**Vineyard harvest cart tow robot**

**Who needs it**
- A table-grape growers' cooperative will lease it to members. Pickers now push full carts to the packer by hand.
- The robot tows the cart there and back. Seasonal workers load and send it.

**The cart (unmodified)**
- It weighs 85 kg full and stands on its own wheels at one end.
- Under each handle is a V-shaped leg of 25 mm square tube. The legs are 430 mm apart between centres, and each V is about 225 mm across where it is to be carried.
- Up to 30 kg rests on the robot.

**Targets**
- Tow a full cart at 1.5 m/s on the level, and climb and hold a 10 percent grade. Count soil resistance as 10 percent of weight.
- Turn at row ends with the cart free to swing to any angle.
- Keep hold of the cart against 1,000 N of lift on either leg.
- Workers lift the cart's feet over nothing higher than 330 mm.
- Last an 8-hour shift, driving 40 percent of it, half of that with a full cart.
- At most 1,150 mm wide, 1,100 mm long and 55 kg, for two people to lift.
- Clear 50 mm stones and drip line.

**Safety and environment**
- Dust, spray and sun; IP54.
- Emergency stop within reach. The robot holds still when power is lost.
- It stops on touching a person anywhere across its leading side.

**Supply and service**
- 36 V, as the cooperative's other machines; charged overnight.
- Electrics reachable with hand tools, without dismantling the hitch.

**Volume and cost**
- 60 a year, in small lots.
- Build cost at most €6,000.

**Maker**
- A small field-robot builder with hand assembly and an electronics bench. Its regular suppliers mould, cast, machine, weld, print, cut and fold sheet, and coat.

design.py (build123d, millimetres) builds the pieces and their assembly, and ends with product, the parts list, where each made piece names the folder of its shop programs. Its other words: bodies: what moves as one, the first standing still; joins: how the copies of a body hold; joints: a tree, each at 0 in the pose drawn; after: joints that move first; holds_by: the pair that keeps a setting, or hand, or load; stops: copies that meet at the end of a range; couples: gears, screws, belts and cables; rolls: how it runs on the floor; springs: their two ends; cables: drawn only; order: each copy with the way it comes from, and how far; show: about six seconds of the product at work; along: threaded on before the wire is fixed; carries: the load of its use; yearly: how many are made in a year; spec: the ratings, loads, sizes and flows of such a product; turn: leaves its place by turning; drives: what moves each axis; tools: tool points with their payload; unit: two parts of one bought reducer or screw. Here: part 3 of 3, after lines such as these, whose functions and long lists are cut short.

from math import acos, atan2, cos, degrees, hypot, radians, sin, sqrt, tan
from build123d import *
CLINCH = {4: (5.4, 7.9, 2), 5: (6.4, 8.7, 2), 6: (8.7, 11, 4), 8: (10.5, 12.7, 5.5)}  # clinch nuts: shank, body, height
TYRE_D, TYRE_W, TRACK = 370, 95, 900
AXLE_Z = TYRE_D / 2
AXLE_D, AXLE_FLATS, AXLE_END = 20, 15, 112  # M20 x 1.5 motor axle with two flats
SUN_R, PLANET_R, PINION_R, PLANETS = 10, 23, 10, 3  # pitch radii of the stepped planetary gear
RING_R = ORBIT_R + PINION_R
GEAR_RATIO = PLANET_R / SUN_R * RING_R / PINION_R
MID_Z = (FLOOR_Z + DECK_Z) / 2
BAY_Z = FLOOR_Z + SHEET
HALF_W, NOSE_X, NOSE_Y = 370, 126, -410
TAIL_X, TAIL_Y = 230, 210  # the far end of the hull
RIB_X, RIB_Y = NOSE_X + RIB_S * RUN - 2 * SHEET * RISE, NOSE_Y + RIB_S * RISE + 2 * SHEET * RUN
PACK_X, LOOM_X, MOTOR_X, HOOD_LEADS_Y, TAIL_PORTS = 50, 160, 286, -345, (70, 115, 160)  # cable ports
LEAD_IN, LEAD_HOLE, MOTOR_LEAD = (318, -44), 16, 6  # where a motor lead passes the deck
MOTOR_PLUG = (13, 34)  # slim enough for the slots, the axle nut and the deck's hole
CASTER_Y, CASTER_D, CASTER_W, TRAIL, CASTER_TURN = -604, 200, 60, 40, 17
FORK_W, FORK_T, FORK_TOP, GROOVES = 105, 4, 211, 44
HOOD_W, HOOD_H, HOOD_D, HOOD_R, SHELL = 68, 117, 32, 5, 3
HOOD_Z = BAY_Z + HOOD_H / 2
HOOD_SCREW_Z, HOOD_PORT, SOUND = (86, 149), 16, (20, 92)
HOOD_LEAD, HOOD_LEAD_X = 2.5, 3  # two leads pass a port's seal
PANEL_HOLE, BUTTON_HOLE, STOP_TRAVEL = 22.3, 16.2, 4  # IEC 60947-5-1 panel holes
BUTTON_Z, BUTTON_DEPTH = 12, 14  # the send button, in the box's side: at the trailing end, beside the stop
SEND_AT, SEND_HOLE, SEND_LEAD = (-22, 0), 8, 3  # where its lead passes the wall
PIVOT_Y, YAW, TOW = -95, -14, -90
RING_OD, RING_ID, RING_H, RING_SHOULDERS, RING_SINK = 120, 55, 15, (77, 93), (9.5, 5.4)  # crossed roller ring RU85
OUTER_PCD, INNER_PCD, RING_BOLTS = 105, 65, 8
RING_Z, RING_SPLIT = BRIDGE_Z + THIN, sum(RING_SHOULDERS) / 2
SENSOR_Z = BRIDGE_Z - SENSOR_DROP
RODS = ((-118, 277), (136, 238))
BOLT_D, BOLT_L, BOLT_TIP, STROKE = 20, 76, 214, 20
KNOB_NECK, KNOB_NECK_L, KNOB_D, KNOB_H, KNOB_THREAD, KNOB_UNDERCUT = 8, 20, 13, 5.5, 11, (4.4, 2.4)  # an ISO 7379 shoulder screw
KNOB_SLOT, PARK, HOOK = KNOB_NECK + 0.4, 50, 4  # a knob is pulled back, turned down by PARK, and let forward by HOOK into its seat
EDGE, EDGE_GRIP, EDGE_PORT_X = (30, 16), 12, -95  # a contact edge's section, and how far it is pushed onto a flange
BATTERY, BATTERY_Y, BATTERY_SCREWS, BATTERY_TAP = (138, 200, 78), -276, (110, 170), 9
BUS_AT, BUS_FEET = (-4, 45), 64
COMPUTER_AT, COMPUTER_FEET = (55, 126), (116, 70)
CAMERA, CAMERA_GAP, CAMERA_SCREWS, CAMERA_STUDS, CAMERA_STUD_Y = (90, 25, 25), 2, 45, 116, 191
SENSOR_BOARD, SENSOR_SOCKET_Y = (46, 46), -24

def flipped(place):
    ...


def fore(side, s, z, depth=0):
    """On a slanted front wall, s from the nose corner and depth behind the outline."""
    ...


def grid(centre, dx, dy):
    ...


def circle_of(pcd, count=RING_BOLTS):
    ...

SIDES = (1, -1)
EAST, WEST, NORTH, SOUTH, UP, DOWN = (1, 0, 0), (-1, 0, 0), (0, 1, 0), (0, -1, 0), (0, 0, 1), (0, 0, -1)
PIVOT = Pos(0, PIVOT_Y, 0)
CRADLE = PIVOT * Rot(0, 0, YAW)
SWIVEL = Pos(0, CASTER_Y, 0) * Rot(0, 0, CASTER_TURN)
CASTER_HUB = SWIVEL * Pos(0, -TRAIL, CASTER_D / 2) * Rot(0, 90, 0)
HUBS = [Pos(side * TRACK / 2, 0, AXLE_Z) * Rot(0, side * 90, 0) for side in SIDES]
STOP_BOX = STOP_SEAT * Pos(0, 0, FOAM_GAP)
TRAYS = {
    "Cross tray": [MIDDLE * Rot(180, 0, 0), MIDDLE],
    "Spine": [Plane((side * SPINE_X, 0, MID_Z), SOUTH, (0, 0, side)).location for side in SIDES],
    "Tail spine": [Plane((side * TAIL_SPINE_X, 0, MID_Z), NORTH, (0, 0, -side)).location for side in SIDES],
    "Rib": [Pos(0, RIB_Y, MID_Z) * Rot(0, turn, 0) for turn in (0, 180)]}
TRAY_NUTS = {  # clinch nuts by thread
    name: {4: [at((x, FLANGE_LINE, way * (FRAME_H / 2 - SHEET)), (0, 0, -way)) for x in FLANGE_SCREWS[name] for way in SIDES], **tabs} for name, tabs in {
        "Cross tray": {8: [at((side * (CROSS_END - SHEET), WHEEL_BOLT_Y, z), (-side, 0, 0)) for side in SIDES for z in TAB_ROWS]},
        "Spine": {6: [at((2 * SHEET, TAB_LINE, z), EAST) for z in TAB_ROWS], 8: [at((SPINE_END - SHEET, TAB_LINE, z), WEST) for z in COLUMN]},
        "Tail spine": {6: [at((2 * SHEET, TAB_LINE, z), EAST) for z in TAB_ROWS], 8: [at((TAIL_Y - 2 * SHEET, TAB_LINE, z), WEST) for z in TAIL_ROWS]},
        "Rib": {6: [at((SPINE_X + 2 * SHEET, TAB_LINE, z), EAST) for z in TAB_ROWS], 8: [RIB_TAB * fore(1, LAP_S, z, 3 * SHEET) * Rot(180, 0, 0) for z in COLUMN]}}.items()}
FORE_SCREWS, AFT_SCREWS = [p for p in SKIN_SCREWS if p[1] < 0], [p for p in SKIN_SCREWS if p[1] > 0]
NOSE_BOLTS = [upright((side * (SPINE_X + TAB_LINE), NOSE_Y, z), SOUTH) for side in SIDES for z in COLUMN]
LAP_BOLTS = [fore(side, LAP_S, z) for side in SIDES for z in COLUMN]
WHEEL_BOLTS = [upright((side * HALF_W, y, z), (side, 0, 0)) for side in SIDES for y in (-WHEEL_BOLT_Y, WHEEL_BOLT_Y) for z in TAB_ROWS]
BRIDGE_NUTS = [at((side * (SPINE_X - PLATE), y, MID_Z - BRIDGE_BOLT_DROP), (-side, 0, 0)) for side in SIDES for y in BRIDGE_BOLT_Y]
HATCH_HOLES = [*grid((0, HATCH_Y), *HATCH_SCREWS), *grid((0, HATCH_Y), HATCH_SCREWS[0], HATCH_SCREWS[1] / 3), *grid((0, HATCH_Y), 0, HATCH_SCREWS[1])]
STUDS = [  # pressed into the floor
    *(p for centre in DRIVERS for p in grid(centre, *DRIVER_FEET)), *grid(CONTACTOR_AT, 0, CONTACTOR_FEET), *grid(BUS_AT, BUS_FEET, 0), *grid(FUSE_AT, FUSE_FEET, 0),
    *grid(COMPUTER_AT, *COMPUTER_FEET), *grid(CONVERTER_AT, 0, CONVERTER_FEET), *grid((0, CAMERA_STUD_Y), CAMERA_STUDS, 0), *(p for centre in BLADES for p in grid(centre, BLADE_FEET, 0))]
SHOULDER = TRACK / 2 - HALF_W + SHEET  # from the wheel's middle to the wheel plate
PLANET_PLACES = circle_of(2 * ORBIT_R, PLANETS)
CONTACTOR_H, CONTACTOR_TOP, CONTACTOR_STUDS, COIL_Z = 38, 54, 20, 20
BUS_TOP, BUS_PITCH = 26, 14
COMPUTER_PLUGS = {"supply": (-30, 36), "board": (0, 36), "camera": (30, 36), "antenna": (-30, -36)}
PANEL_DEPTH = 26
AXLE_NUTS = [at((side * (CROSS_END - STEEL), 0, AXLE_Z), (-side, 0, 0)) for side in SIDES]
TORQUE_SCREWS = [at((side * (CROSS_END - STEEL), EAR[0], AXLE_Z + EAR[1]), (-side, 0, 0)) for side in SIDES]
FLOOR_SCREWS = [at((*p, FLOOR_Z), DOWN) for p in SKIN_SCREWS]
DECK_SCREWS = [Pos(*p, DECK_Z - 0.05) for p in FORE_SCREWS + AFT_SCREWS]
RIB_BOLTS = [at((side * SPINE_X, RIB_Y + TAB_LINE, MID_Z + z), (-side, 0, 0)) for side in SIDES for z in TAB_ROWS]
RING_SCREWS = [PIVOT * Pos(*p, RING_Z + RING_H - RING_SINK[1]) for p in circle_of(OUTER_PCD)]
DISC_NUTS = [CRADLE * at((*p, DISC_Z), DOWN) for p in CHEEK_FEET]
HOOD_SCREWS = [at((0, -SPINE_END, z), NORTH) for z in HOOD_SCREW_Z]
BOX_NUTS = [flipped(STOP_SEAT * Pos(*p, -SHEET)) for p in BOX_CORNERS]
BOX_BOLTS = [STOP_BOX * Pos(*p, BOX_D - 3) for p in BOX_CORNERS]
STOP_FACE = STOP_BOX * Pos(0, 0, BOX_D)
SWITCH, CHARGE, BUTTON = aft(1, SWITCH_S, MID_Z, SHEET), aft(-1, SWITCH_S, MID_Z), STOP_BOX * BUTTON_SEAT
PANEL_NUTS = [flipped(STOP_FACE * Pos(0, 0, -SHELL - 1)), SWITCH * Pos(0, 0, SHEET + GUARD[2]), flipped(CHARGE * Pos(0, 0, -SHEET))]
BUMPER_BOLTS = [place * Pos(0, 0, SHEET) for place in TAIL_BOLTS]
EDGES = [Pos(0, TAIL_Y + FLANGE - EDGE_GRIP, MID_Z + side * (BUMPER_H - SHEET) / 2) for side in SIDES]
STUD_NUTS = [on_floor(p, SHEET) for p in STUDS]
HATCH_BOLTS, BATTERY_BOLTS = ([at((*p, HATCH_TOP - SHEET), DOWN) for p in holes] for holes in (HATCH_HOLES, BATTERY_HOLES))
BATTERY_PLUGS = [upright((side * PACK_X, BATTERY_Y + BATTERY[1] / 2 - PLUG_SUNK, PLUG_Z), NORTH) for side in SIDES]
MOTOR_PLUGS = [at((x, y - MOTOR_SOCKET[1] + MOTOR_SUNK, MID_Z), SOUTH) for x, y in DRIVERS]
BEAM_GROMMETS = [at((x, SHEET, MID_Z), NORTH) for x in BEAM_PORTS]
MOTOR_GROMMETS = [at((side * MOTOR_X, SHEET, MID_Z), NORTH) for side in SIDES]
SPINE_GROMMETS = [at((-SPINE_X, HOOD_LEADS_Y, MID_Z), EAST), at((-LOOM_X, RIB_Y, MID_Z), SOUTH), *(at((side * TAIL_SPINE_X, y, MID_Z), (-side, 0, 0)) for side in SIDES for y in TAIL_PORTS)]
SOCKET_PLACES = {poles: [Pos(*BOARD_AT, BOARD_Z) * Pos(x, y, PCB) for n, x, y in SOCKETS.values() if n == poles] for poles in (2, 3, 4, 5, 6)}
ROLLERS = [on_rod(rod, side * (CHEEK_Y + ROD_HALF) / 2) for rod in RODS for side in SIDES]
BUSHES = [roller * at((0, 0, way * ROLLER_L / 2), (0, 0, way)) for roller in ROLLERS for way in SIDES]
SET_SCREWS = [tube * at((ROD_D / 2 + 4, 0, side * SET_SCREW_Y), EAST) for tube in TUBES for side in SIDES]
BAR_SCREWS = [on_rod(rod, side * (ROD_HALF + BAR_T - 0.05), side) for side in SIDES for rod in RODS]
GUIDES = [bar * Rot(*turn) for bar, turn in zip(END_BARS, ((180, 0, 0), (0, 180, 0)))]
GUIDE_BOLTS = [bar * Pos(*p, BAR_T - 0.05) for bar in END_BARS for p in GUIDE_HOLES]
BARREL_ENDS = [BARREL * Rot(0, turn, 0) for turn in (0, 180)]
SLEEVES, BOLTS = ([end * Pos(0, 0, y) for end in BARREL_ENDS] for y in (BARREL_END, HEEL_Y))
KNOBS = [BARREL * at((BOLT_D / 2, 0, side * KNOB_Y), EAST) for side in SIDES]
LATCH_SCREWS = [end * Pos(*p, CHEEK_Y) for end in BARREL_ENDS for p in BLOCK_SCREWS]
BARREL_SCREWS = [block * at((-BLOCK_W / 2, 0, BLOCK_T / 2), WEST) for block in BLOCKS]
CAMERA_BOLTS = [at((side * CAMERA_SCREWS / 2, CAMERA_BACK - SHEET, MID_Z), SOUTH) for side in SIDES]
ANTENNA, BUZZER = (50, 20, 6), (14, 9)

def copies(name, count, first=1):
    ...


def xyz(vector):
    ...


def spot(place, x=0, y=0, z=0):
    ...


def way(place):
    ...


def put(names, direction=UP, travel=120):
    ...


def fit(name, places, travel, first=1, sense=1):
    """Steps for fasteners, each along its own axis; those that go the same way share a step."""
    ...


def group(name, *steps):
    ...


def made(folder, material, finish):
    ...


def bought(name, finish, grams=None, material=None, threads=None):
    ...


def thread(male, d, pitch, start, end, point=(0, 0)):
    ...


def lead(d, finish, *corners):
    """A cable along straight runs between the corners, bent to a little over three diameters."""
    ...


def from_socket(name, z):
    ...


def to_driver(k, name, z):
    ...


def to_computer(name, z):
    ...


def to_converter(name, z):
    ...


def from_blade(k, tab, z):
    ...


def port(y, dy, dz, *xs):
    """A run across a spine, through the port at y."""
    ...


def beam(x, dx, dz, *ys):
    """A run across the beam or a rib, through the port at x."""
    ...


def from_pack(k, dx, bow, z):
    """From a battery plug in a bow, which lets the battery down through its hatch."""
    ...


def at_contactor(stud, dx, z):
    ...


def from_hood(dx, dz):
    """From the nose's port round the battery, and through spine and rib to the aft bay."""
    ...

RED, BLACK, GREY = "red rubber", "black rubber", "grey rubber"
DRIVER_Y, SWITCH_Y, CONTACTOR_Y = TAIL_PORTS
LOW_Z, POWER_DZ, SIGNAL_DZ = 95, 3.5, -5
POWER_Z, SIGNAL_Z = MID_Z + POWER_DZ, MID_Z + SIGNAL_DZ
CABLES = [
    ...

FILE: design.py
    lead(3, RED, *from_blade(0, -1, 124), *port(SWITCH_Y, 0, 6.5, 235, 165), (140, SWITCH_Y, 132), *to_converter("plus", 132)),
    lead(3, BLACK, (BUS_AT[0] - BUS_PITCH - 5, BUS_AT[1], LOW_Z), (-140, BUS_AT[1], LOW_Z), (-145, 85, LOW_Z), *to_converter("minus", 112)),
    lead(4, BLACK, *to_converter("computer", 140)[::-1], *to_computer("supply", 140)),
    lead(4, BLACK, *to_converter("board", 112)[::-1], *from_socket("supply", 112)[::-1]),
    lead(3.5, GREY, *from_socket("computer", 150), *to_computer("board", 150)),
    lead(4, GREY, *from_socket("left driver", SIGNAL_Z), *port(DRIVER_Y, 0, SIGNAL_DZ, -150, -200), *port(DRIVER_Y, 13, SIGNAL_DZ, -235), *to_driver(1, "signal", SIGNAL_Z)),
    lead(4, GREY, *from_socket("right driver", SIGNAL_Z), *port(DRIVER_Y, 0, SIGNAL_DZ, -22, 200), *port(DRIVER_Y, 13, SIGNAL_DZ, 235), *to_driver(0, "signal", SIGNAL_Z)),
    lead(3.5, GREY, *from_socket("angle", 104), (-46, 55, 104), *beam(-PACK_X, 5, 0, 20, -15), (0, -35, SENSOR_Z + 1), (0, PIVOT_Y - SENSOR_SOCKET_Y + 22, SENSOR_Z + 3), (0, PIVOT_Y - SENSOR_SOCKET_Y + 12, SENSOR_Z + 3)),
    lead(3.5, GREY, *from_socket("coil", 124), at_contactor(0, -39, 124), at_contactor(0, -39, BAY_Z + COIL_Z), at_contactor(0, -26, BAY_Z + COIL_Z)),

    lead(4, GREY, spot(STOP_FACE, 0, 0, -38), spot(STOP_FACE, 0, 0, -55), *beam(-LOOM_X, -1, -4, RIB_Y - 10, 15), (-150, 40, 104), *from_socket("stop", 105)[::-1]),
    lead(SEND_LEAD, GREY, spot(STOP_BOX, *SEND_AT, BUTTON_Z - 6), spot(STOP_BOX, *SEND_AT, -14), *beam(-LOOM_X, -3, 4, RIB_Y - 14, 15), (-150, 45, 113), *from_socket("send", 104)[::-1]),
    lead(HOOD_LEAD, GREY, (SOUND[0], NOSE_Y - 20, SOUND[1] + BUZZER[0] / 2), (SOUND[0], NOSE_Y - 20, 112), *from_hood(HOOD_LEAD_X, -3), (-135, 32, 103), *from_socket("buzzer", 103)[::-1]),
    lead(HOOD_LEAD, BLACK, (-16, NOSE_Y - 22, HOOD_Z + HOOD_H / 2 - 26), (-16, NOSE_Y - 22, 128), *from_hood(-HOOD_LEAD_X, 3), (-130, 35, 153), *to_computer("antenna", 153)),
    lead(4, BLACK, (CAMERA[0] / 2, 192, MID_Z), (COMPUTER_AT[0] + COMPUTER_PLUGS["camera"][0], 192, MID_Z), *to_computer("camera", 126)),
    *(lead(HOOD_LEAD, GREY, *([x + side * HOOD_LEAD_X, y, z] for x, y, z in [*from_socket("bumper", MID_Z), (EDGE_PORT_X, TAIL_Y + 19, MID_Z), (EDGE_PORT_X, TAIL_Y + 19, spot(edge)[2] - side * EDGE[1] / 2)]))
      for side, edge in zip(SIDES, EDGES)),
    lead(3, RED, spot(CHARGE, 4, 0, -PANEL_DEPTH), spot(CHARGE, 4, 0, -PANEL_DEPTH - 12), *from_blade(1, -1, MID_Z)[::-1]),
    lead(3, RED, *from_blade(1, 1, POWER_Z), *port(SWITCH_Y, -4, POWER_DZ, -240, -172), (-150, 92, 132), (-75, 45, 132), *beam(-PACK_X, -4, 4, 22, -14), *from_pack(1, -7, 25, 80)[::-1]),
    lead(3, BLACK, spot(CHARGE, -4, 0, -PANEL_DEPTH), *port(SWITCH_Y, 3, POWER_DZ, -218, -172), (-145, 98, 137), (-70, 50, 137), *beam(-PACK_X, 1, 6, 22, -14), *from_pack(1, 7, 25, 80)[::-1]),
    *(lead(MOTOR_LEAD, BLACK, (side * (TRACK / 2 - AXLE_END + 10), 0, AXLE_Z), (side * LEAD_IN[0], 0, AXLE_Z), (side * LEAD_IN[0], LEAD_IN[1], AXLE_Z), (side * LEAD_IN[0], LEAD_IN[1], MID_Z),
           *beam(side * MOTOR_X, 0, 0, -8), spot(plug, z=MOTOR_PLUG[1])) for side, plug in zip(SIDES, MOTOR_PLUGS))]

# Which clinch nut sits in which tray, and the steps that press them in.
HOSTS, TRAY_GROUPS, NEXT = [], [], dict.fromkeys(CLINCH, 1)
for kind, stands in TRAYS.items():
    for host, stand in zip(copies(kind, 2), stands):
        pressing = []
        for size, nuts in TRAY_NUTS[kind].items():
            HOSTS += [[nut, host, "press"] for nut in copies(f"Clinch nut M{size}", len(nuts), NEXT[size])]
            pressing += fit(f"Clinch nut M{size}", [stand * nut for nut in nuts], 10, NEXT[size])
            NEXT[size] += len(nuts)
        TRAY_GROUPS.append(group(host.lower(), {"put": [host]}, *pressing))
BRIDGE_CLINCH, DISC_CLINCH = copies("Clinch nut M6", len(BRIDGE_NUTS), NEXT[6]), copies("Clinch nut M6", len(DISC_NUTS), NEXT[6] + len(BRIDGE_NUTS))
RING_CLINCH, HATCH_POSTS = copies("Clinch nut M5", RING_BOLTS), copies("Hatch standoff", len(HATCH_HOLES))
WALL_SEAMS = [("Nose wall-1", "Hood back-1"), ("Nose wall-1", "Nose plate-1"), ("Tail wall-1", "Bumper-1"), *((wall, f"{name}-{k}") for k in (1, 2) for wall, name in (("Nose wall-1", "Flank wall"), (f"Flank wall-{k}", "Wheel plate"), ("Tail wall-1", "Wheel plate")))]
BOARD_SOCKETS = [name for poles, stands in SOCKET_PLACES.items() for name in copies(f"Socket {poles} pole", len(stands))]

AL5052, AL6061, S355, STAINLESS = "aluminium 5052-H32", "aluminium 6061-T6", "structural steel S355", "stainless steel 304"
NIGHT, WHITE, BRIGHT, STEELY, BLACKENED = "#10151e paint", "white paint", "aluminium", "stainless steel", "blackened steel"
HUB = "hub motor wheel 36 V 350 W, planetary gearbox 9.9:1, spring-applied brake 20 N m, single shaft, with 3.50-8 lug tyre"
CASTER = "swivel plate caster with 200 x 60 pneumatic wheel, 135 kg"
SLEWING = "sealed crossed roller slewing ring RU85 UU, 55 x 120 x 15"
STOP = "emergency stop button 22 mm IP65, 40 mm twist-release head, 2 NC contacts 3 A"
HUB_FIXED = ["Hub axle", "Hub stator", "Hall board", "Brake magnet", "Brake armature"]
HUB_ROTOR = ["Hub rotor", "Rotor bearing", "Brake disc"]
HUB_TURNING = ["Hub shell", "Hub cover", "Ring gear", "Cover bearing", "Shell bearing", "Hub seal", "Rim", "Tyre"]
WHEELS = ("right", "left")
ALONG, ACROSS = xyz(CRADLE.x_axis.direction), xyz(CRADLE.y_axis.direction)
BACK = [-v for v in ACROSS]
LATCHES = {"far bolt": PARK, "near bolt": -PARK}
M22 = [thread(True, 22, 1.5, 0, -14)]


def hub_parts(k):
    return [f"{name}-{k + 1}" for name in HUB_FIXED + HUB_TURNING + HUB_ROTOR] + copies("Hub planet", PLANETS, PLANETS * k + 1)


product = {
    "name": "Vineyard cart tow",
    "yearly": 60,
    "pieces": {
        "Floor": made("floor", AL5052, NIGHT),
        "Cross tray": made("cross_tray", AL5052, BRIGHT),
        "Spine": made("spine", AL5052, BRIGHT),
        "Tail spine": made("tail_spine", AL5052, BRIGHT),
        "Rib": made("rib", AL5052, BRIGHT),
        "Nose plate": made("nose_plate", S355, "zinc steel"),
        "Wheel plate": made("wheel_plate", S355, "zinc steel"),
        "Torque washer": made("torque_washer", S355, "zinc steel"),
        "Nose wall": made("nose_wall", AL5052, NIGHT),
        "Flank wall": made("flank_wall", AL5052, NIGHT),
        "Tail wall": made("tail_wall", AL5052, NIGHT),
        "Bumper": made("bumper", AL5052, NIGHT),
        "Gasket": made("gasket", "foam", "black foam"),
        "Fore deck": made("fore_deck", AL5052, BRIGHT),
        "Aft deck": made("aft_deck", AL5052, BRIGHT),
        "Caster bracket": made("caster_bracket", AL5052, WHITE),
        "Hood": made("hood", "ASA", "#ecd010 plastic"),
        "Hood back": made("hood_back", AL5052, BRIGHT),
        "Stop box": made("stop_box", "ASA", "#2b3542 plastic"),
        "Box gasket": made("box_gasket", "foam", "black foam"),
        "Bridge": made("bridge", AL5052, BRIGHT),
        "Ring spacer": made("ring_spacer", AL5052, BRIGHT),
        "Riser": made("riser", AL6061, BRIGHT),
        "Disc": made("disc", AL6061, WHITE),
        "Far cheek": made("far_cheek", AL5052, WHITE),
        "Near cheek": made("near_cheek", AL5052, WHITE),
        "Rod": made("rod", STAINLESS, STEELY),
        "Spacer tube": made("spacer_tube", AL6061, WHITE),
        "Roller": made("roller", STAINLESS, STEELY),
        "Roller bush": made("roller_bush", "acetal (POM)", "black plastic"),
        "End bar": made("end_bar", AL5052, WHITE),
        "Leg guide": made("leg_guide", "acetal (POM)", "white plastic"),
        "Latch barrel": made("latch_barrel", STAINLESS, WHITE),
        "Latch sleeve": made("latch_sleeve", "acetal (POM)", "white plastic"),
        "Latch block": made("latch_block", AL5052, WHITE),
        "Latch bolt": made("latch_bolt", STAINLESS, STEELY),
        "Latch spring": made("latch_spring", STAINLESS, STEELY),
        "Battery hatch": made("battery_hatch", AL5052, NIGHT),
        "Hatch gasket": made("hatch_gasket", "foam", "black foam"),
        "Camera bracket": made("camera_bracket", AL5052, BRIGHT),
        "Window": made("window", "PC", "clear"),
        "Control board": made("control_board", "FR4", "green plastic"),
        "Angle board": made("angle_board", "FR4", "green plastic"),

        "Hub axle": bought(HUB, BLACKENED, 500, "steel", [thread(True, AXLE_D, 1.5, -SHOULDER - 2, 1 - AXLE_END)]),
        "Hub stator": bought(HUB, "copper", 1000),
        "Hall board": bought(HUB, "green plastic", 20),
        "Hub rotor": bought(HUB, "zinc steel", 690),
        "Rotor bearing": bought(HUB, STEELY, 11),
        "Brake magnet": bought(HUB, BLACKENED, 480),
        "Brake armature": bought(HUB, BLACKENED, 110),
        "Brake disc": bought(HUB, "dark grey plastic", 30),
        "Motor plug": bought("keyed round motor plug 13 mm, 11 poles, 30 A, moulded on the hub motor's lead", "black plastic", 10),
        "Hub planet": bought(HUB, "white plastic", 40),
        "Ring gear": bought(HUB, BLACKENED, 470),
        "Hub shell": bought(HUB, "black paint", 1400, "aluminium"),
        "Hub cover": bought(HUB, BRIGHT, 220, "aluminium"),
        "Cover bearing": bought(HUB, STEELY, 69),
        "Shell bearing": bought(HUB, STEELY, 37),
        "Hub seal": bought(HUB, BLACK, 6),
        "Rim": bought(HUB, BRIGHT, 440, "aluminium"),
        "Tyre": bought(HUB, BLACK, 2000, "rubber"),
        "Caster plate": bought(CASTER, "zinc steel", 560, "steel"),
        "Caster fork": bought(CASTER, "zinc steel", 980, "steel"),
        "Caster hub": bought(CASTER, "zinc steel", 380, "steel"),
        "Caster tyre": bought(CASTER, BLACK, 480, "rubber"),
        "Caster bearing": bought(CASTER, STEELY, 22),
        "Outer ring": bought(SLEWING, STEELY, 620, "steel"),
        "Inner ring": bought(SLEWING, STEELY, 380, "steel", [thread(False, 5, 0.8, RING_H, 0, p) for p in circle_of(INNER_PCD)]),
        "Latch knob": bought("shoulder screw ISO 7379 8 x 20, M6, stainless", STEELY, 15, STAINLESS, [thread(True, 6, 1, -KNOB_UNDERCUT[1], -KNOB_THREAD)]),
        "Disc pin": bought("spring pin ISO 8752 4 x 12, stainless", STEELY, 1, STAINLESS),
        "V-ring": bought("V-ring seal VA-75, NBR", BLACK, 12, "rubber NBR"),
        "Magnet": {"bought": "MAGNET 6x3"},  # magnetised across its diameter
        "Seam strip": bought("EPDM T-section seal strip 8 x 4.5, cut to length", BLACK, 20, "rubber EPDM"),
        "Vent patch": bought("self-adhesive breather membrane 46 x 16", "black plastic", 1),
        "Beam grommet": bought("open grommet for a 26 hole in 6 mm", BLACK, 3, "rubber EPDM"),
        "Motor grommet": bought("open grommet for a 40 hole in 6 mm", BLACK, 5, "rubber EPDM"),
        "Spine grommet": bought("open grommet for a 26 hole in 3 mm", BLACK, 2, "rubber EPDM"),
        "Send grommet": bought("open grommet for an 8 hole in 3 mm", BLACK, 1, "rubber EPDM"),
        "Port seal": bought("slit sealing insert 16 x 14 for two cables of 2.5", BLACK, 3, "rubber EPDM"),
        "Deck grommet": bought("slit sealing grommet for a 16 hole in 3 mm, gripping a cable of 6", BLACK, 1, "rubber EPDM"),

        "Battery": bought("lithium battery pack 36 V 25 Ah, 50 A peak, in a case, with protection board (BMS) and thermistor", "#1d5fb8 plastic", 5200,
                          threads=[thread(False, 5, 0.8, 0, BATTERY_TAP, p) for p in grid((0, 0), *BATTERY_SCREWS)]),
        "Battery plug": bought("keyed battery plug XT90, 90 A", "yellow plastic", 15),
        "Fuse holder": bought("MIDI fuse holder with fuse 40 A 58 V", "black plastic", 60),
        "Blade fuse": bought("blade fuse holder with fuse 7.5 A 58 V", "black plastic", 15),
        "Main switch": bought("battery isolator switch 48 V 100 A IP67", "red plastic", 110, threads=[thread(True, 22, 1.5, 0, 12)]),
        "Switch guard": bought("protective collar 56 x 27 for a 22 mm panel switch", "black plastic", 14, "PA6"),
        "Contactor": bought("sealed contactor 48 V 80 A with precharge resistor, coil 12 V 4 W", "black plastic", 210),
        "Bus bar": bought("negative bus bar 100 A, three studs", "black plastic", 70),
        "Motor driver": bought("brushless motor driver 36 V 15 A, 30 A peak, CAN, Hall input, brake output 0.5 A that is off when disabled", "black paint", 260, "aluminium"),
        "Converter": bought("DC converter 36 V to 12 V 3 A, current-limited", BRIGHT, 180, "aluminium"),
        "Computer": bought("fanless vision computer 12 V 15 W with inertial sensor and radio", "dark grey paint", 480, "aluminium"),
        "Camera": bought("USB depth camera 5 V 2 W", "dark grey paint", 75, threads=[thread(False, 3, 0.5, 0, 5, p) for p in grid((0, 0), CAMERA_SCREWS, 0)]),
        "Antenna": bought("self-adhesive antenna 2.4 GHz", "black plastic", 8),
        "Buzzer": bought("sealed buzzer 12 V 30 mA", "black plastic", 3),
        "Stop switch": bought(STOP, "#2b3542 plastic", 35, threads=M22),
        "Stop knob": bought(STOP, "#d8101e plastic", 15),
        "Charge socket": bought("keyed charge socket 42 V 5 A IP67 with cap", "black plastic", 25, threads=M22),
        "Send button": bought("short push button 16 mm IP67, 12 V", "green plastic", 8, threads=[thread(True, 16, 1, 0, -7)]),
        "Button nut": bought("panel nut M16 x 1", "black plastic", 1, threads=[thread(False, 16, 1, 0, 3)]),
        "Contact edge": bought("clip-on safety contact edge 16 x 30 for 3 mm sheet, NC contact 24 V 0.5 A, IP65, cut to length", BLACK, 180, "rubber EPDM"),
        "Panel nut": bought("panel nut M22 x 1.5", "black plastic", 3, threads=[thread(False, 22, 1.5, 0, 4)]),
        **{f"Socket {poles} pole": bought(f"keyed JST XH header with plug, {poles} poles, 3 A", "white plastic", 1) for poles in SOCKET_PLACES},
        "Angle socket": bought("keyed JST XH side header with plug, 4 poles, 3 A", "white plastic", 1),

        **{f"Clinch nut M{d}": {"bought": f"CLINCH M{d}"} for d in (4, 5, 6)},
        "Clinch nut M8": bought("self-clinching nut S-M8", "zinc steel", 3, "steel", [thread(False, 8, 1.25, CLINCH[8][2], -0.9)]),
        **{name: bought(standard, STEELY) for name, standard in {
            "Floor screw": "ISO7380 M4x10", "Deck screw": "ISO10642 M4x10", "Tab screw": "ISO4762 M6x12", "Beam screw": "ISO4762 M6x16", "Wall screw": "ISO7380 M8x16",
            "Plate screw": "ISO7380 M8x20", "Floor stud": "STUD M4x12", "Stud nut": "ISO10511 M4", "Axle nut": "ISO4035 M20x1.5", "Hood screw": "ISO4762 M4x20",
            "Ring screw": "ISO4762 M5x20", "Hatch standoff": "STANDOFF M4x5", "Sensor standoff": "STANDOFF M3x12", "Board standoff": "STANDOFF M3x10",
            "Sensor screw": "ISO7380 M3x6", "Board screw": "ISO7380 M3x6", "Camera screw": "ISO7380 M3x6", "Disc screw": "ISO4762 M5x45", "Cheek screw": "ISO4762 M6x16",
            "Set screw": "ISO4026 M4x4", "Latch screw": "ISO7380 M6x16", "Barrel screw": "ISO4026 M4x12", "Hatch screw": "ISO7380 M4x8", "Battery screw": "ISO7380 M5x10",
            "Torque screw": "ISO4762 M5x16", "Bracket screw": "ISO4762 M8x16", "Caster bolt": "ISO4017 M8x20", "Caster washer": "ISO7089 M8", "Box screw": "ISO4762 M4x35"}.items()},
        "Bar screw": bought("ISO10642 M8x25", WHITE),
        "Guide screw": bought("ISO10642 M4x16", WHITE),
        "Caster nut": bought("ISO7040 M8", "#c9a23c zinc steel"),
        "Hood insert": {"bought": "INSERT M4x6"}},
    "bodies": {
        "hull": ["Floor-1"],
        **{f"{name} wheel": [f"{part}-{k + 1}" for part in HUB_TURNING] for k, name in enumerate(WHEELS)},
        **{f"{name} rotor": [f"{part}-{k + 1}" for part in HUB_ROTOR] for k, name in enumerate(WHEELS)},
        **{f"planet {k}": [f"Hub planet-{k}"] for k in range(1, 2 * PLANETS + 1)},
        "caster fork": ["Caster fork-1"],
        "caster wheel": ["Caster hub-1", "Caster tyre-1", *copies("Caster bearing", 2)],
        "cradle": ["Disc-1", "Disc pin-1", "Inner ring-1", "Riser-1", "Magnet-1", "V-ring-1", "Far cheek-1", "Near cheek-1", "Latch barrel-1", "Latch spring-1", *DISC_CLINCH,
                   *(copy for name, count in (("Disc screw", RING_BOLTS), ("Cheek screw", 6), ("Rod", 2), ("Spacer tube", 2), ("Set screw", 4), ("End bar", 2), ("Bar screw", 4), ("Leg guide", 2),
                                              ("Guide screw", 4), ("Latch block", 2), ("Latch sleeve", 2), ("Latch screw", 4), ("Barrel screw", 2)) for copy in copies(name, count))],
        **{f"roller {k}": [f"Roller-{k}", *copies("Roller bush", 2, 2 * k - 1)] for k in range(1, 5)},
        **{name: [f"Latch bolt-{k + 1}", f"Latch knob-{k + 1}"] for k, name in enumerate(LATCHES)},
        "stop knob": ["Stop knob-1"]},
    # The axle nuts, and every screw that has no lock nut, are set with medium threadlocker, but for those of the aft deck and the battery hatch.
    # Screws, studs and standoffs that pass the hull's skin are sealed under the head
    "joins": [
        *HOSTS,  # clinch nuts, studs and standoffs are held by the sheet that flows into their undercut, not by a tight fit
        *([name, "Bridge-1", "press"] for name in [*BRIDGE_CLINCH, *RING_CLINCH, *copies("Sensor standoff", 2)]),
        *([name, "Disc-1", "press"] for name in DISC_CLINCH),
        *([name, "Nose wall-1", "press"] for name in copies("Clinch nut M4", 4, NEXT[4])),
        *([name, "Floor-1", "press"] for name in copies("Floor stud", len(STUDS)) + copies("Board standoff", 4) + HATCH_POSTS),
        *([name, "Hood-1", "press"] for name in copies("Hood insert", 2)),  # knurled, and melted in
        *([name, f"Roller-{k // 2 + 1}", "press"] for k, name in enumerate(copies("Roller bush", 8))),
        *([name, "Latch barrel-1", "press"] for name in copies("Latch sleeve", 2)),
        *([name, "Bumper-1", "clamp"] for name in copies("Contact edge", 2)),
        *([name, "Control board-1", "solder"] for name in BOARD_SOCKETS),  # the header is soldered, and its plug pulls out
        *([name, "Battery-1", "press"] for name in copies("Battery plug", 2)),  # held by their sprung contacts, and pulled by hand
        *([name, host, "press"] for name, host in zip(copies("Motor plug", 2), copies("Motor driver", 2))),  # likewise
        *(["Floor-1", name, "glue"] for kind in TRAYS for name in copies(kind, 2)),  # screwed down on a bed of sealant, which closes the screw holes
        *([wall, name, "glue"] for wall, name in WALL_SEAMS),  # screwed laps with a sealant that stays soft, and can be parted
        ["Angle socket-1", "Angle board-1", "solder"], ["Magnet-1", "Riser-1", "glue"], ["V-ring-1", "Riser-1", "press"], ["Port seal-1", "Nose wall-1", "press"],
        ["Port seal-2", "Tail wall-1", "press"], ["Disc pin-1", "Riser-1", "press"], ["Window-1", "Tail wall-1", "glue"], ["Hatch gasket-1", "Battery hatch-1", "glue"],
        ["Antenna-1", "Hood-1", "glue"], ["Buzzer-1", "Hood-1", "glue"], ["Vent patch-1", "Nose wall-1", "glue"], ["Seam strip-1", "Fore deck-1", "glue"], ["Gasket-1", "Floor-1", "glue"],
        *(["Gasket-2", wall, "glue"] for wall in ("Nose wall-1", "Tail wall-1", *copies("Flank wall", 2)))],  # self-adhesive, so that it stays when a deck is lifted
    "joints": [
        *({"name": f"{name} wheel", "type": "hinge", "on": "hull", "moves": f"{name} wheel", "at": spot(hub), "axis": WEST} for name, hub in zip(WHEELS, HUBS)),
        *({"name": f"{name} rotor", "type": "hinge", "on": "hull", "moves": f"{name} rotor", "at": spot(hub), "axis": WEST} for name, hub in zip(WHEELS, HUBS)),
        *({"name": f"planet {k + 1}", "type": "hinge", "on": "hull", "moves": f"planet {k + 1}", "at": spot(HUBS[k // PLANETS], *PLANET_PLACES[k % PLANETS]), "axis": WEST} for k in range(2 * PLANETS)),
        {"name": "caster swivel", "type": "hinge", "on": "hull", "moves": "caster fork", "at": spot(SWIVEL, z=FORK_TOP), "axis": UP},
        {"name": "caster wheel", "type": "hinge", "on": "caster fork", "moves": "caster wheel", "at": spot(CASTER_HUB), "axis": way(flipped(CASTER_HUB))},
        {"name": "cradle", "type": "hinge", "on": "hull", "moves": "cradle", "at": spot(PIVOT, z=RING_Z + RING_H / 2), "axis": UP},  # endless: no cable passes it
        *({"name": f"roller {k + 1}", "type": "hinge", "on": "cradle", "moves": f"roller {k + 1}", "at": spot(place), "axis": ACROSS} for k, place in enumerate(ROLLERS)),
        *({"name": name, "type": "turn-slide", "on": "cradle", "moves": name, "at": spot(place), "axis": way(flipped(place)), "range": {"slide": [0, STROKE], "turn": sorted((0, park))},
           "after": {f"{name}.slide": STROKE}} for (name, park), place in zip(LATCHES.items(), BOLTS)),
        {"name": "stop button", "type": "slide", "on": "hull", "moves": "stop knob", "at": spot(STOP_FACE), "axis": way(flipped(STOP_FACE)), "range": [0, STOP_TRAVEL], "holds_by": ["Stop switch-1", "Stop knob-1"]}],
    "stops": [{"joint": f"{name}.slide", "at": end, "between": [f"Latch knob-{k + 1}", "Latch barrel-1"]} for k, name in enumerate(LATCHES) for end in (0, STROKE)],
    "couples": [
        *({"follows": f"{name} rotor", "drive": f"{name} wheel", "ratio": -GEAR_RATIO, "between": [f"Hub rotor-{k + 1}", f"Hub shell-{k + 1}"], "unit": True} for k, name in enumerate(WHEELS)),
        *({"follows": f"planet {k + 1}", "drive": f"{WHEELS[k // PLANETS]} wheel", "ratio": RING_R / PINION_R, "between": [f"Hub planet-{k + 1}", f"Ring gear-{k // PLANETS + 1}"], "unit": True} for k in range(2 * PLANETS))],
    "springs": [{"copy": "Latch spring-1", "from": ["near bolt", spot(BOLTS[1])], "to": ["far bolt", spot(BOLTS[0])]}],
    # 3.3 N m rated and 8.3 N m peak at the rotor, through 9.9 : 1 at 92 percent; 480 degrees a second are 1.5 m/s.
    # A brake gives 2 N m at the rotor and 20 at the wheel: rover and cart need 12 on a slope of 10 percent, and the caster lifts at 31. Without a cart the drivers brake and reverse with 20 at most.
    "drives": [{"joint": f"{name} wheel", "by": [f"Hub stator-{k + 1}", f"Hub rotor-{k + 1}"], "rated": 30, "peak": 75, "speed": 480, "brake": True} for k, name in enumerate(WHEELS)],
    "tools": [{"on": "Disc-1", "at": spot(PIVOT, z=RODS[1][1]), "payload_kg": 30}],
    "rolls": {"along": NORTH, "wheels": [["right wheel", "Tyre-1"], ["left wheel", "Tyre-2"], ["caster wheel", "Caster tyre-1"]]},
    "carries": [{"on": copies("Rod", 2), "newtons": 400}],  # the cart's legs bear on the rods through the rollers
    "cables": CABLES,
    "order": [
        {"put": ["Floor-1"]},
        put(copies("Floor stud", len(STUDS)) + copies("Board standoff", 4), DOWN, 20),
        put(HATCH_POSTS, UP, 20), put("Gasket-1"),
        *TRAY_GROUPS,
        group("right girder", {"put": ["@spine-1"]}, put("@rib-1", EAST, 60), *fit("Tab screw", RIB_BOLTS[:2], 20)),
        group("left girder", {"put": ["@spine-2"]}, put("@rib-2", WEST, 60), *fit("Tab screw", RIB_BOLTS[2:], 20, 3), *fit("Spine grommet", SPINE_GROMMETS[:2], 15)),
        put("@cross tray-1"), put("@cross tray-2"), *fit("Beam grommet", BEAM_GROMMETS, 15), *fit("Motor grommet", MOTOR_GROMMETS, 15),
        *({"put": [name], "path": [[0, side * 30, 0], [0, 0, 120]]} for name, side in (("@right girder", -1), ("@left girder", -1), ("@tail spine-1", 1), ("@tail spine-2", 1))),
        *fit("Spine grommet", SPINE_GROMMETS[2:], 15, 3),
        *({"put": copies("Beam screw", 4, first), "path": [[0, side * 50, 0], [0, 0, 120]]} for first, side in ((1, 1), (5, -1))),
        *fit("Floor screw", FLOOR_SCREWS, 20),
        group("angle sensor", {"put": ["Angle board-1"]}, put("Angle socket-1", UP, 15)),
        group("turntable", {"put": ["Bridge-1"]}, *fit("Clinch nut M6", BRIDGE_NUTS, 10, NEXT[6]), put(RING_CLINCH, DOWN, 10), put(copies("Sensor standoff", 2), UP, 20),
              put("@angle sensor", DOWN, 60), put(copies("Sensor screw", 2), DOWN, 15), put("Ring spacer-1", UP, 10), put(["Outer ring-1", "Inner ring-1"], UP, 30), *fit("Ring screw", RING_SCREWS, 30)),
        put("@turntable"), *({"put": copies("Tab screw", 3, len(RIB_BOLTS) + 3 * k + 1), "path": [[side * 50, 0, 0], [0, 0, 120]]} for k, side in enumerate(SIDES)),
        put([*copies("Wheel plate", 2), "Nose plate-1"], UP, 140),
        group("hood", {"put": ["Hood-1"]}, put([*copies("Hood insert", 2), "Antenna-1", "Buzzer-1"], NORTH, 30)),
        group("stop box", {"put": ["Stop box-1"]}, put("Send button-1", way(BUTTON), 20), {"put": ["Button nut-1"], "path": [xyz(-15 * BUTTON.z_axis.direction), xyz(-30 * STOP_FACE.z_axis.direction)]},
              put(["Stop switch-1", "Stop knob-1"], way(STOP_FACE), 45), *fit("Panel nut", PANEL_NUTS[:1], 45)),
        group("nose", {"put": ["Nose wall-1"]}, *fit("Clinch nut M4", BOX_NUTS, 10, NEXT[4]), put("Vent patch-1", way(flipped(fore(1, 0, 0))), 10), put("Send grommet-1", way(STOP_FACE), 10), put("Box gasket-1", way(STOP_FACE), 10),
              put("@stop box", way(STOP_FACE), 40), *fit("Box screw", BOX_BOLTS, 45)),
        put("@nose", SOUTH, 160), *fit("Plate screw", NOSE_BOLTS, 30),
        put("Hood back-1", SOUTH, 20), put("Port seal-1", SOUTH, 20), put("@hood", SOUTH, 40), *fit("Hood screw", HOOD_SCREWS, 30),
        put([*copies("Motor driver", 2), "Contactor-1", "Bus bar-1", "Fuse holder-1", *copies("Blade fuse", 2), "Converter-1", "Computer-1"]),
        group("control board", {"put": ["Control board-1"]}, put(BOARD_SOCKETS, UP, 15)),
        put("@control board"), put(copies("Board screw", 4), UP, 15),
        group("camera", {"put": ["Camera bracket-1"]}, put("Camera-1", NORTH, 30), *fit("Camera screw", CAMERA_BOLTS, 15)),
        put("@camera"),
        *fit("Stud nut", STUD_NUTS, 15),
        group("tail", {"put": ["Tail wall-1"]}, put("Window-1", NORTH, 10), put("Main switch-1", way(flipped(SWITCH)), 40), put("Switch guard-1", way(SWITCH), 35), put("Charge socket-1", way(CHARGE), 35),
              *fit("Panel nut", PANEL_NUTS[1:], 35, 2)),
        put("@tail", NORTH, 220), put("Bumper-1", NORTH, 20), put("Port seal-2", NORTH, 30), put("Flank wall-1", EAST, 60), put("Flank wall-2", WEST, 60),
        *fit("Wall screw", LAP_BOLTS + BUMPER_BOLTS, 25), *fit("Plate screw", WHEEL_BOLTS, 30, len(NOSE_BOLTS) + 1), put(copies("Contact edge", 2), NORTH, 20),
        put("Gasket-2", UP, 60), put("Fore deck-1", UP, 60), put("Seam strip-1", UP, 15), *fit("Deck screw", DECK_SCREWS[:len(FORE_SCREWS)], 20),
        # Each motor's plug goes ahead of its axle through plate, washer and nut, then down through the deck; it is drawn through the beam and plugged in while the aft bay is open.
        *(put(hub_parts(k), (side, 0, 0), 60) for k, side in enumerate(SIDES)),
        *fit("Torque washer", AXLE_NUTS, 35), *fit("Axle nut", AXLE_NUTS, 35), *fit("Torque screw", TORQUE_SCREWS, 20),
        *({"put": [name], "path": [[0, -10, 0], [-side * 30, 0, 0], [0, 30, 0], [0, 0, 70]]} for name, side in zip(copies("Motor plug", 2), SIDES)), put(copies("Deck grommet", 2), UP, 15),
        put("Aft deck-1", NORTH, 230), *fit("Deck screw", DECK_SCREWS[len(FORE_SCREWS):], 20, len(FORE_SCREWS) + 1),
        group("riser", {"put": ["Riser-1"]}, put("Magnet-1", DOWN, 10), put(["V-ring-1", "Disc pin-1"], UP, 20)),
        put("@riser", UP, 60),
        group("disc", {"put": ["Disc-1"]}, put(DISC_CLINCH, DOWN, 10)),
        put("@disc", UP, 30), put(copies("Disc screw", RING_BOLTS), UP, 55),
        *(group(f"roller {k + 1}", {"put": [f"Roller-{k + 1}"]}, *fit("Roller bush", BUSHES[2 * k:2 * k + 2], 20, 2 * k + 1)) for k in range(4)),
        *(group(f"end bar {k + 1}", {"put": [f"End bar-{k + 1}"]}, *fit("Leg guide", GUIDES[k:k + 1], 15, k + 1), *fit("Guide screw", GUIDE_BOLTS[2 * k:2 * k + 2], 30, 2 * k + 1)) for k in range(2)),
        group("cradle", {"put": ["Latch barrel-1"]}, *fit("Latch sleeve", SLEEVES, 50), *fit("Latch block", BARREL_ENDS, 120), put("Far cheek-1", ACROSS, 150), put("Near cheek-1", BACK, 150),
              *fit("Latch screw", LATCH_SCREWS, 25), *fit("Barrel screw", BARREL_SCREWS, 20), put("Latch spring-1", ACROSS, 350), *fit("Latch bolt", BOLTS, 80), *fit("Latch knob", KNOBS, 20),
              put(copies("Spacer tube", 2), UP, 40), put(copies("Rod", 2), BACK, 360), *fit("Set screw", SET_SCREWS, 20),
              *(put(f"@roller {k + 1}", BACK if k % 2 else ACROSS, 150) for k in range(4)), put("@end bar 1", ACROSS, 30), put("@end bar 2", BACK, 30), *fit("Bar screw", BAR_SCREWS, 35)),
        put("@cradle", UP, 40), put(copies("Cheek screw", 6), UP, 130),
        put("Caster bracket-1", SOUTH, 60), put(copies("Bracket screw", 4), SOUTH, 260),
        put(["Caster plate-1", "Caster fork-1", "Caster hub-1", "Caster tyre-1", *copies("Caster bearing", 2)], SOUTH, 220),
        put(copies("Caster washer", 4), UP, 10), *({"put": copies("Caster nut", 2, first), "path": [[side * 22, 0, 0], [0, -160, 0]]} for first, side in ((1, -1), (3, 1))),
        put(copies("Caster bolt", 4), UP, 30),
        # The battery is plugged in under the hull, on its leads' slack, and lifted in with its hatch.
        group("battery", {"put": ["Battery hatch-1"]}, put("Hatch gasket-1", UP, 10), put("Battery-1", UP, 20), *fit("Battery screw", BATTERY_BOLTS, 15), *fit("Battery plug", BATTERY_PLUGS, 20)),
        put("@battery", DOWN, 90), *fit("Hatch screw", HATCH_BOLTS, 15)],
    "show": [
        *({"move": {f"{name}.{motion}": share * (park if motion == "turn" else STROKE) for name, park in LATCHES.items()}, "seconds": 0.4} for motion, share in (("slide", 1), ("turn", 1), ("turn", 0), ("slide", 0))),
        {"move": {"cradle": TOW - YAW, "caster swivel": -CASTER_TURN}, "seconds": 1.2},
        {"move": {"roll": 1200}, "seconds": 2, "steady": True},
        {"move": {"roll": 1700, "cradle": TOW - YAW - 60, "caster swivel": -50}, "seconds": 1.2},
        {"move": {"roll": 2100, "cradle": TOW - YAW, "caster swivel": -CASTER_TURN}, "seconds": 1}],
    "spec": {"grams": 46000, "size": [1010, 995, TYRE_D], "volts": 36, "ip": 54, "run_hours": 8,
             "loads": [{"on": "Roller-3", "newtons": 265, "way": ALONG}, {"joint": "right wheel", "newton_metres": 75}, {"joint": "left wheel", "newton_metres": 75},
                       {"on": "Latch bolt-1", "newtons": 1000, "way": UP, "at": spot(BOLTS[0], 0, -BOLT_D / 2, BOLT_L - 6)}, {"on": "Bumper-1", "newtons": 810, "way": SOUTH}]}}
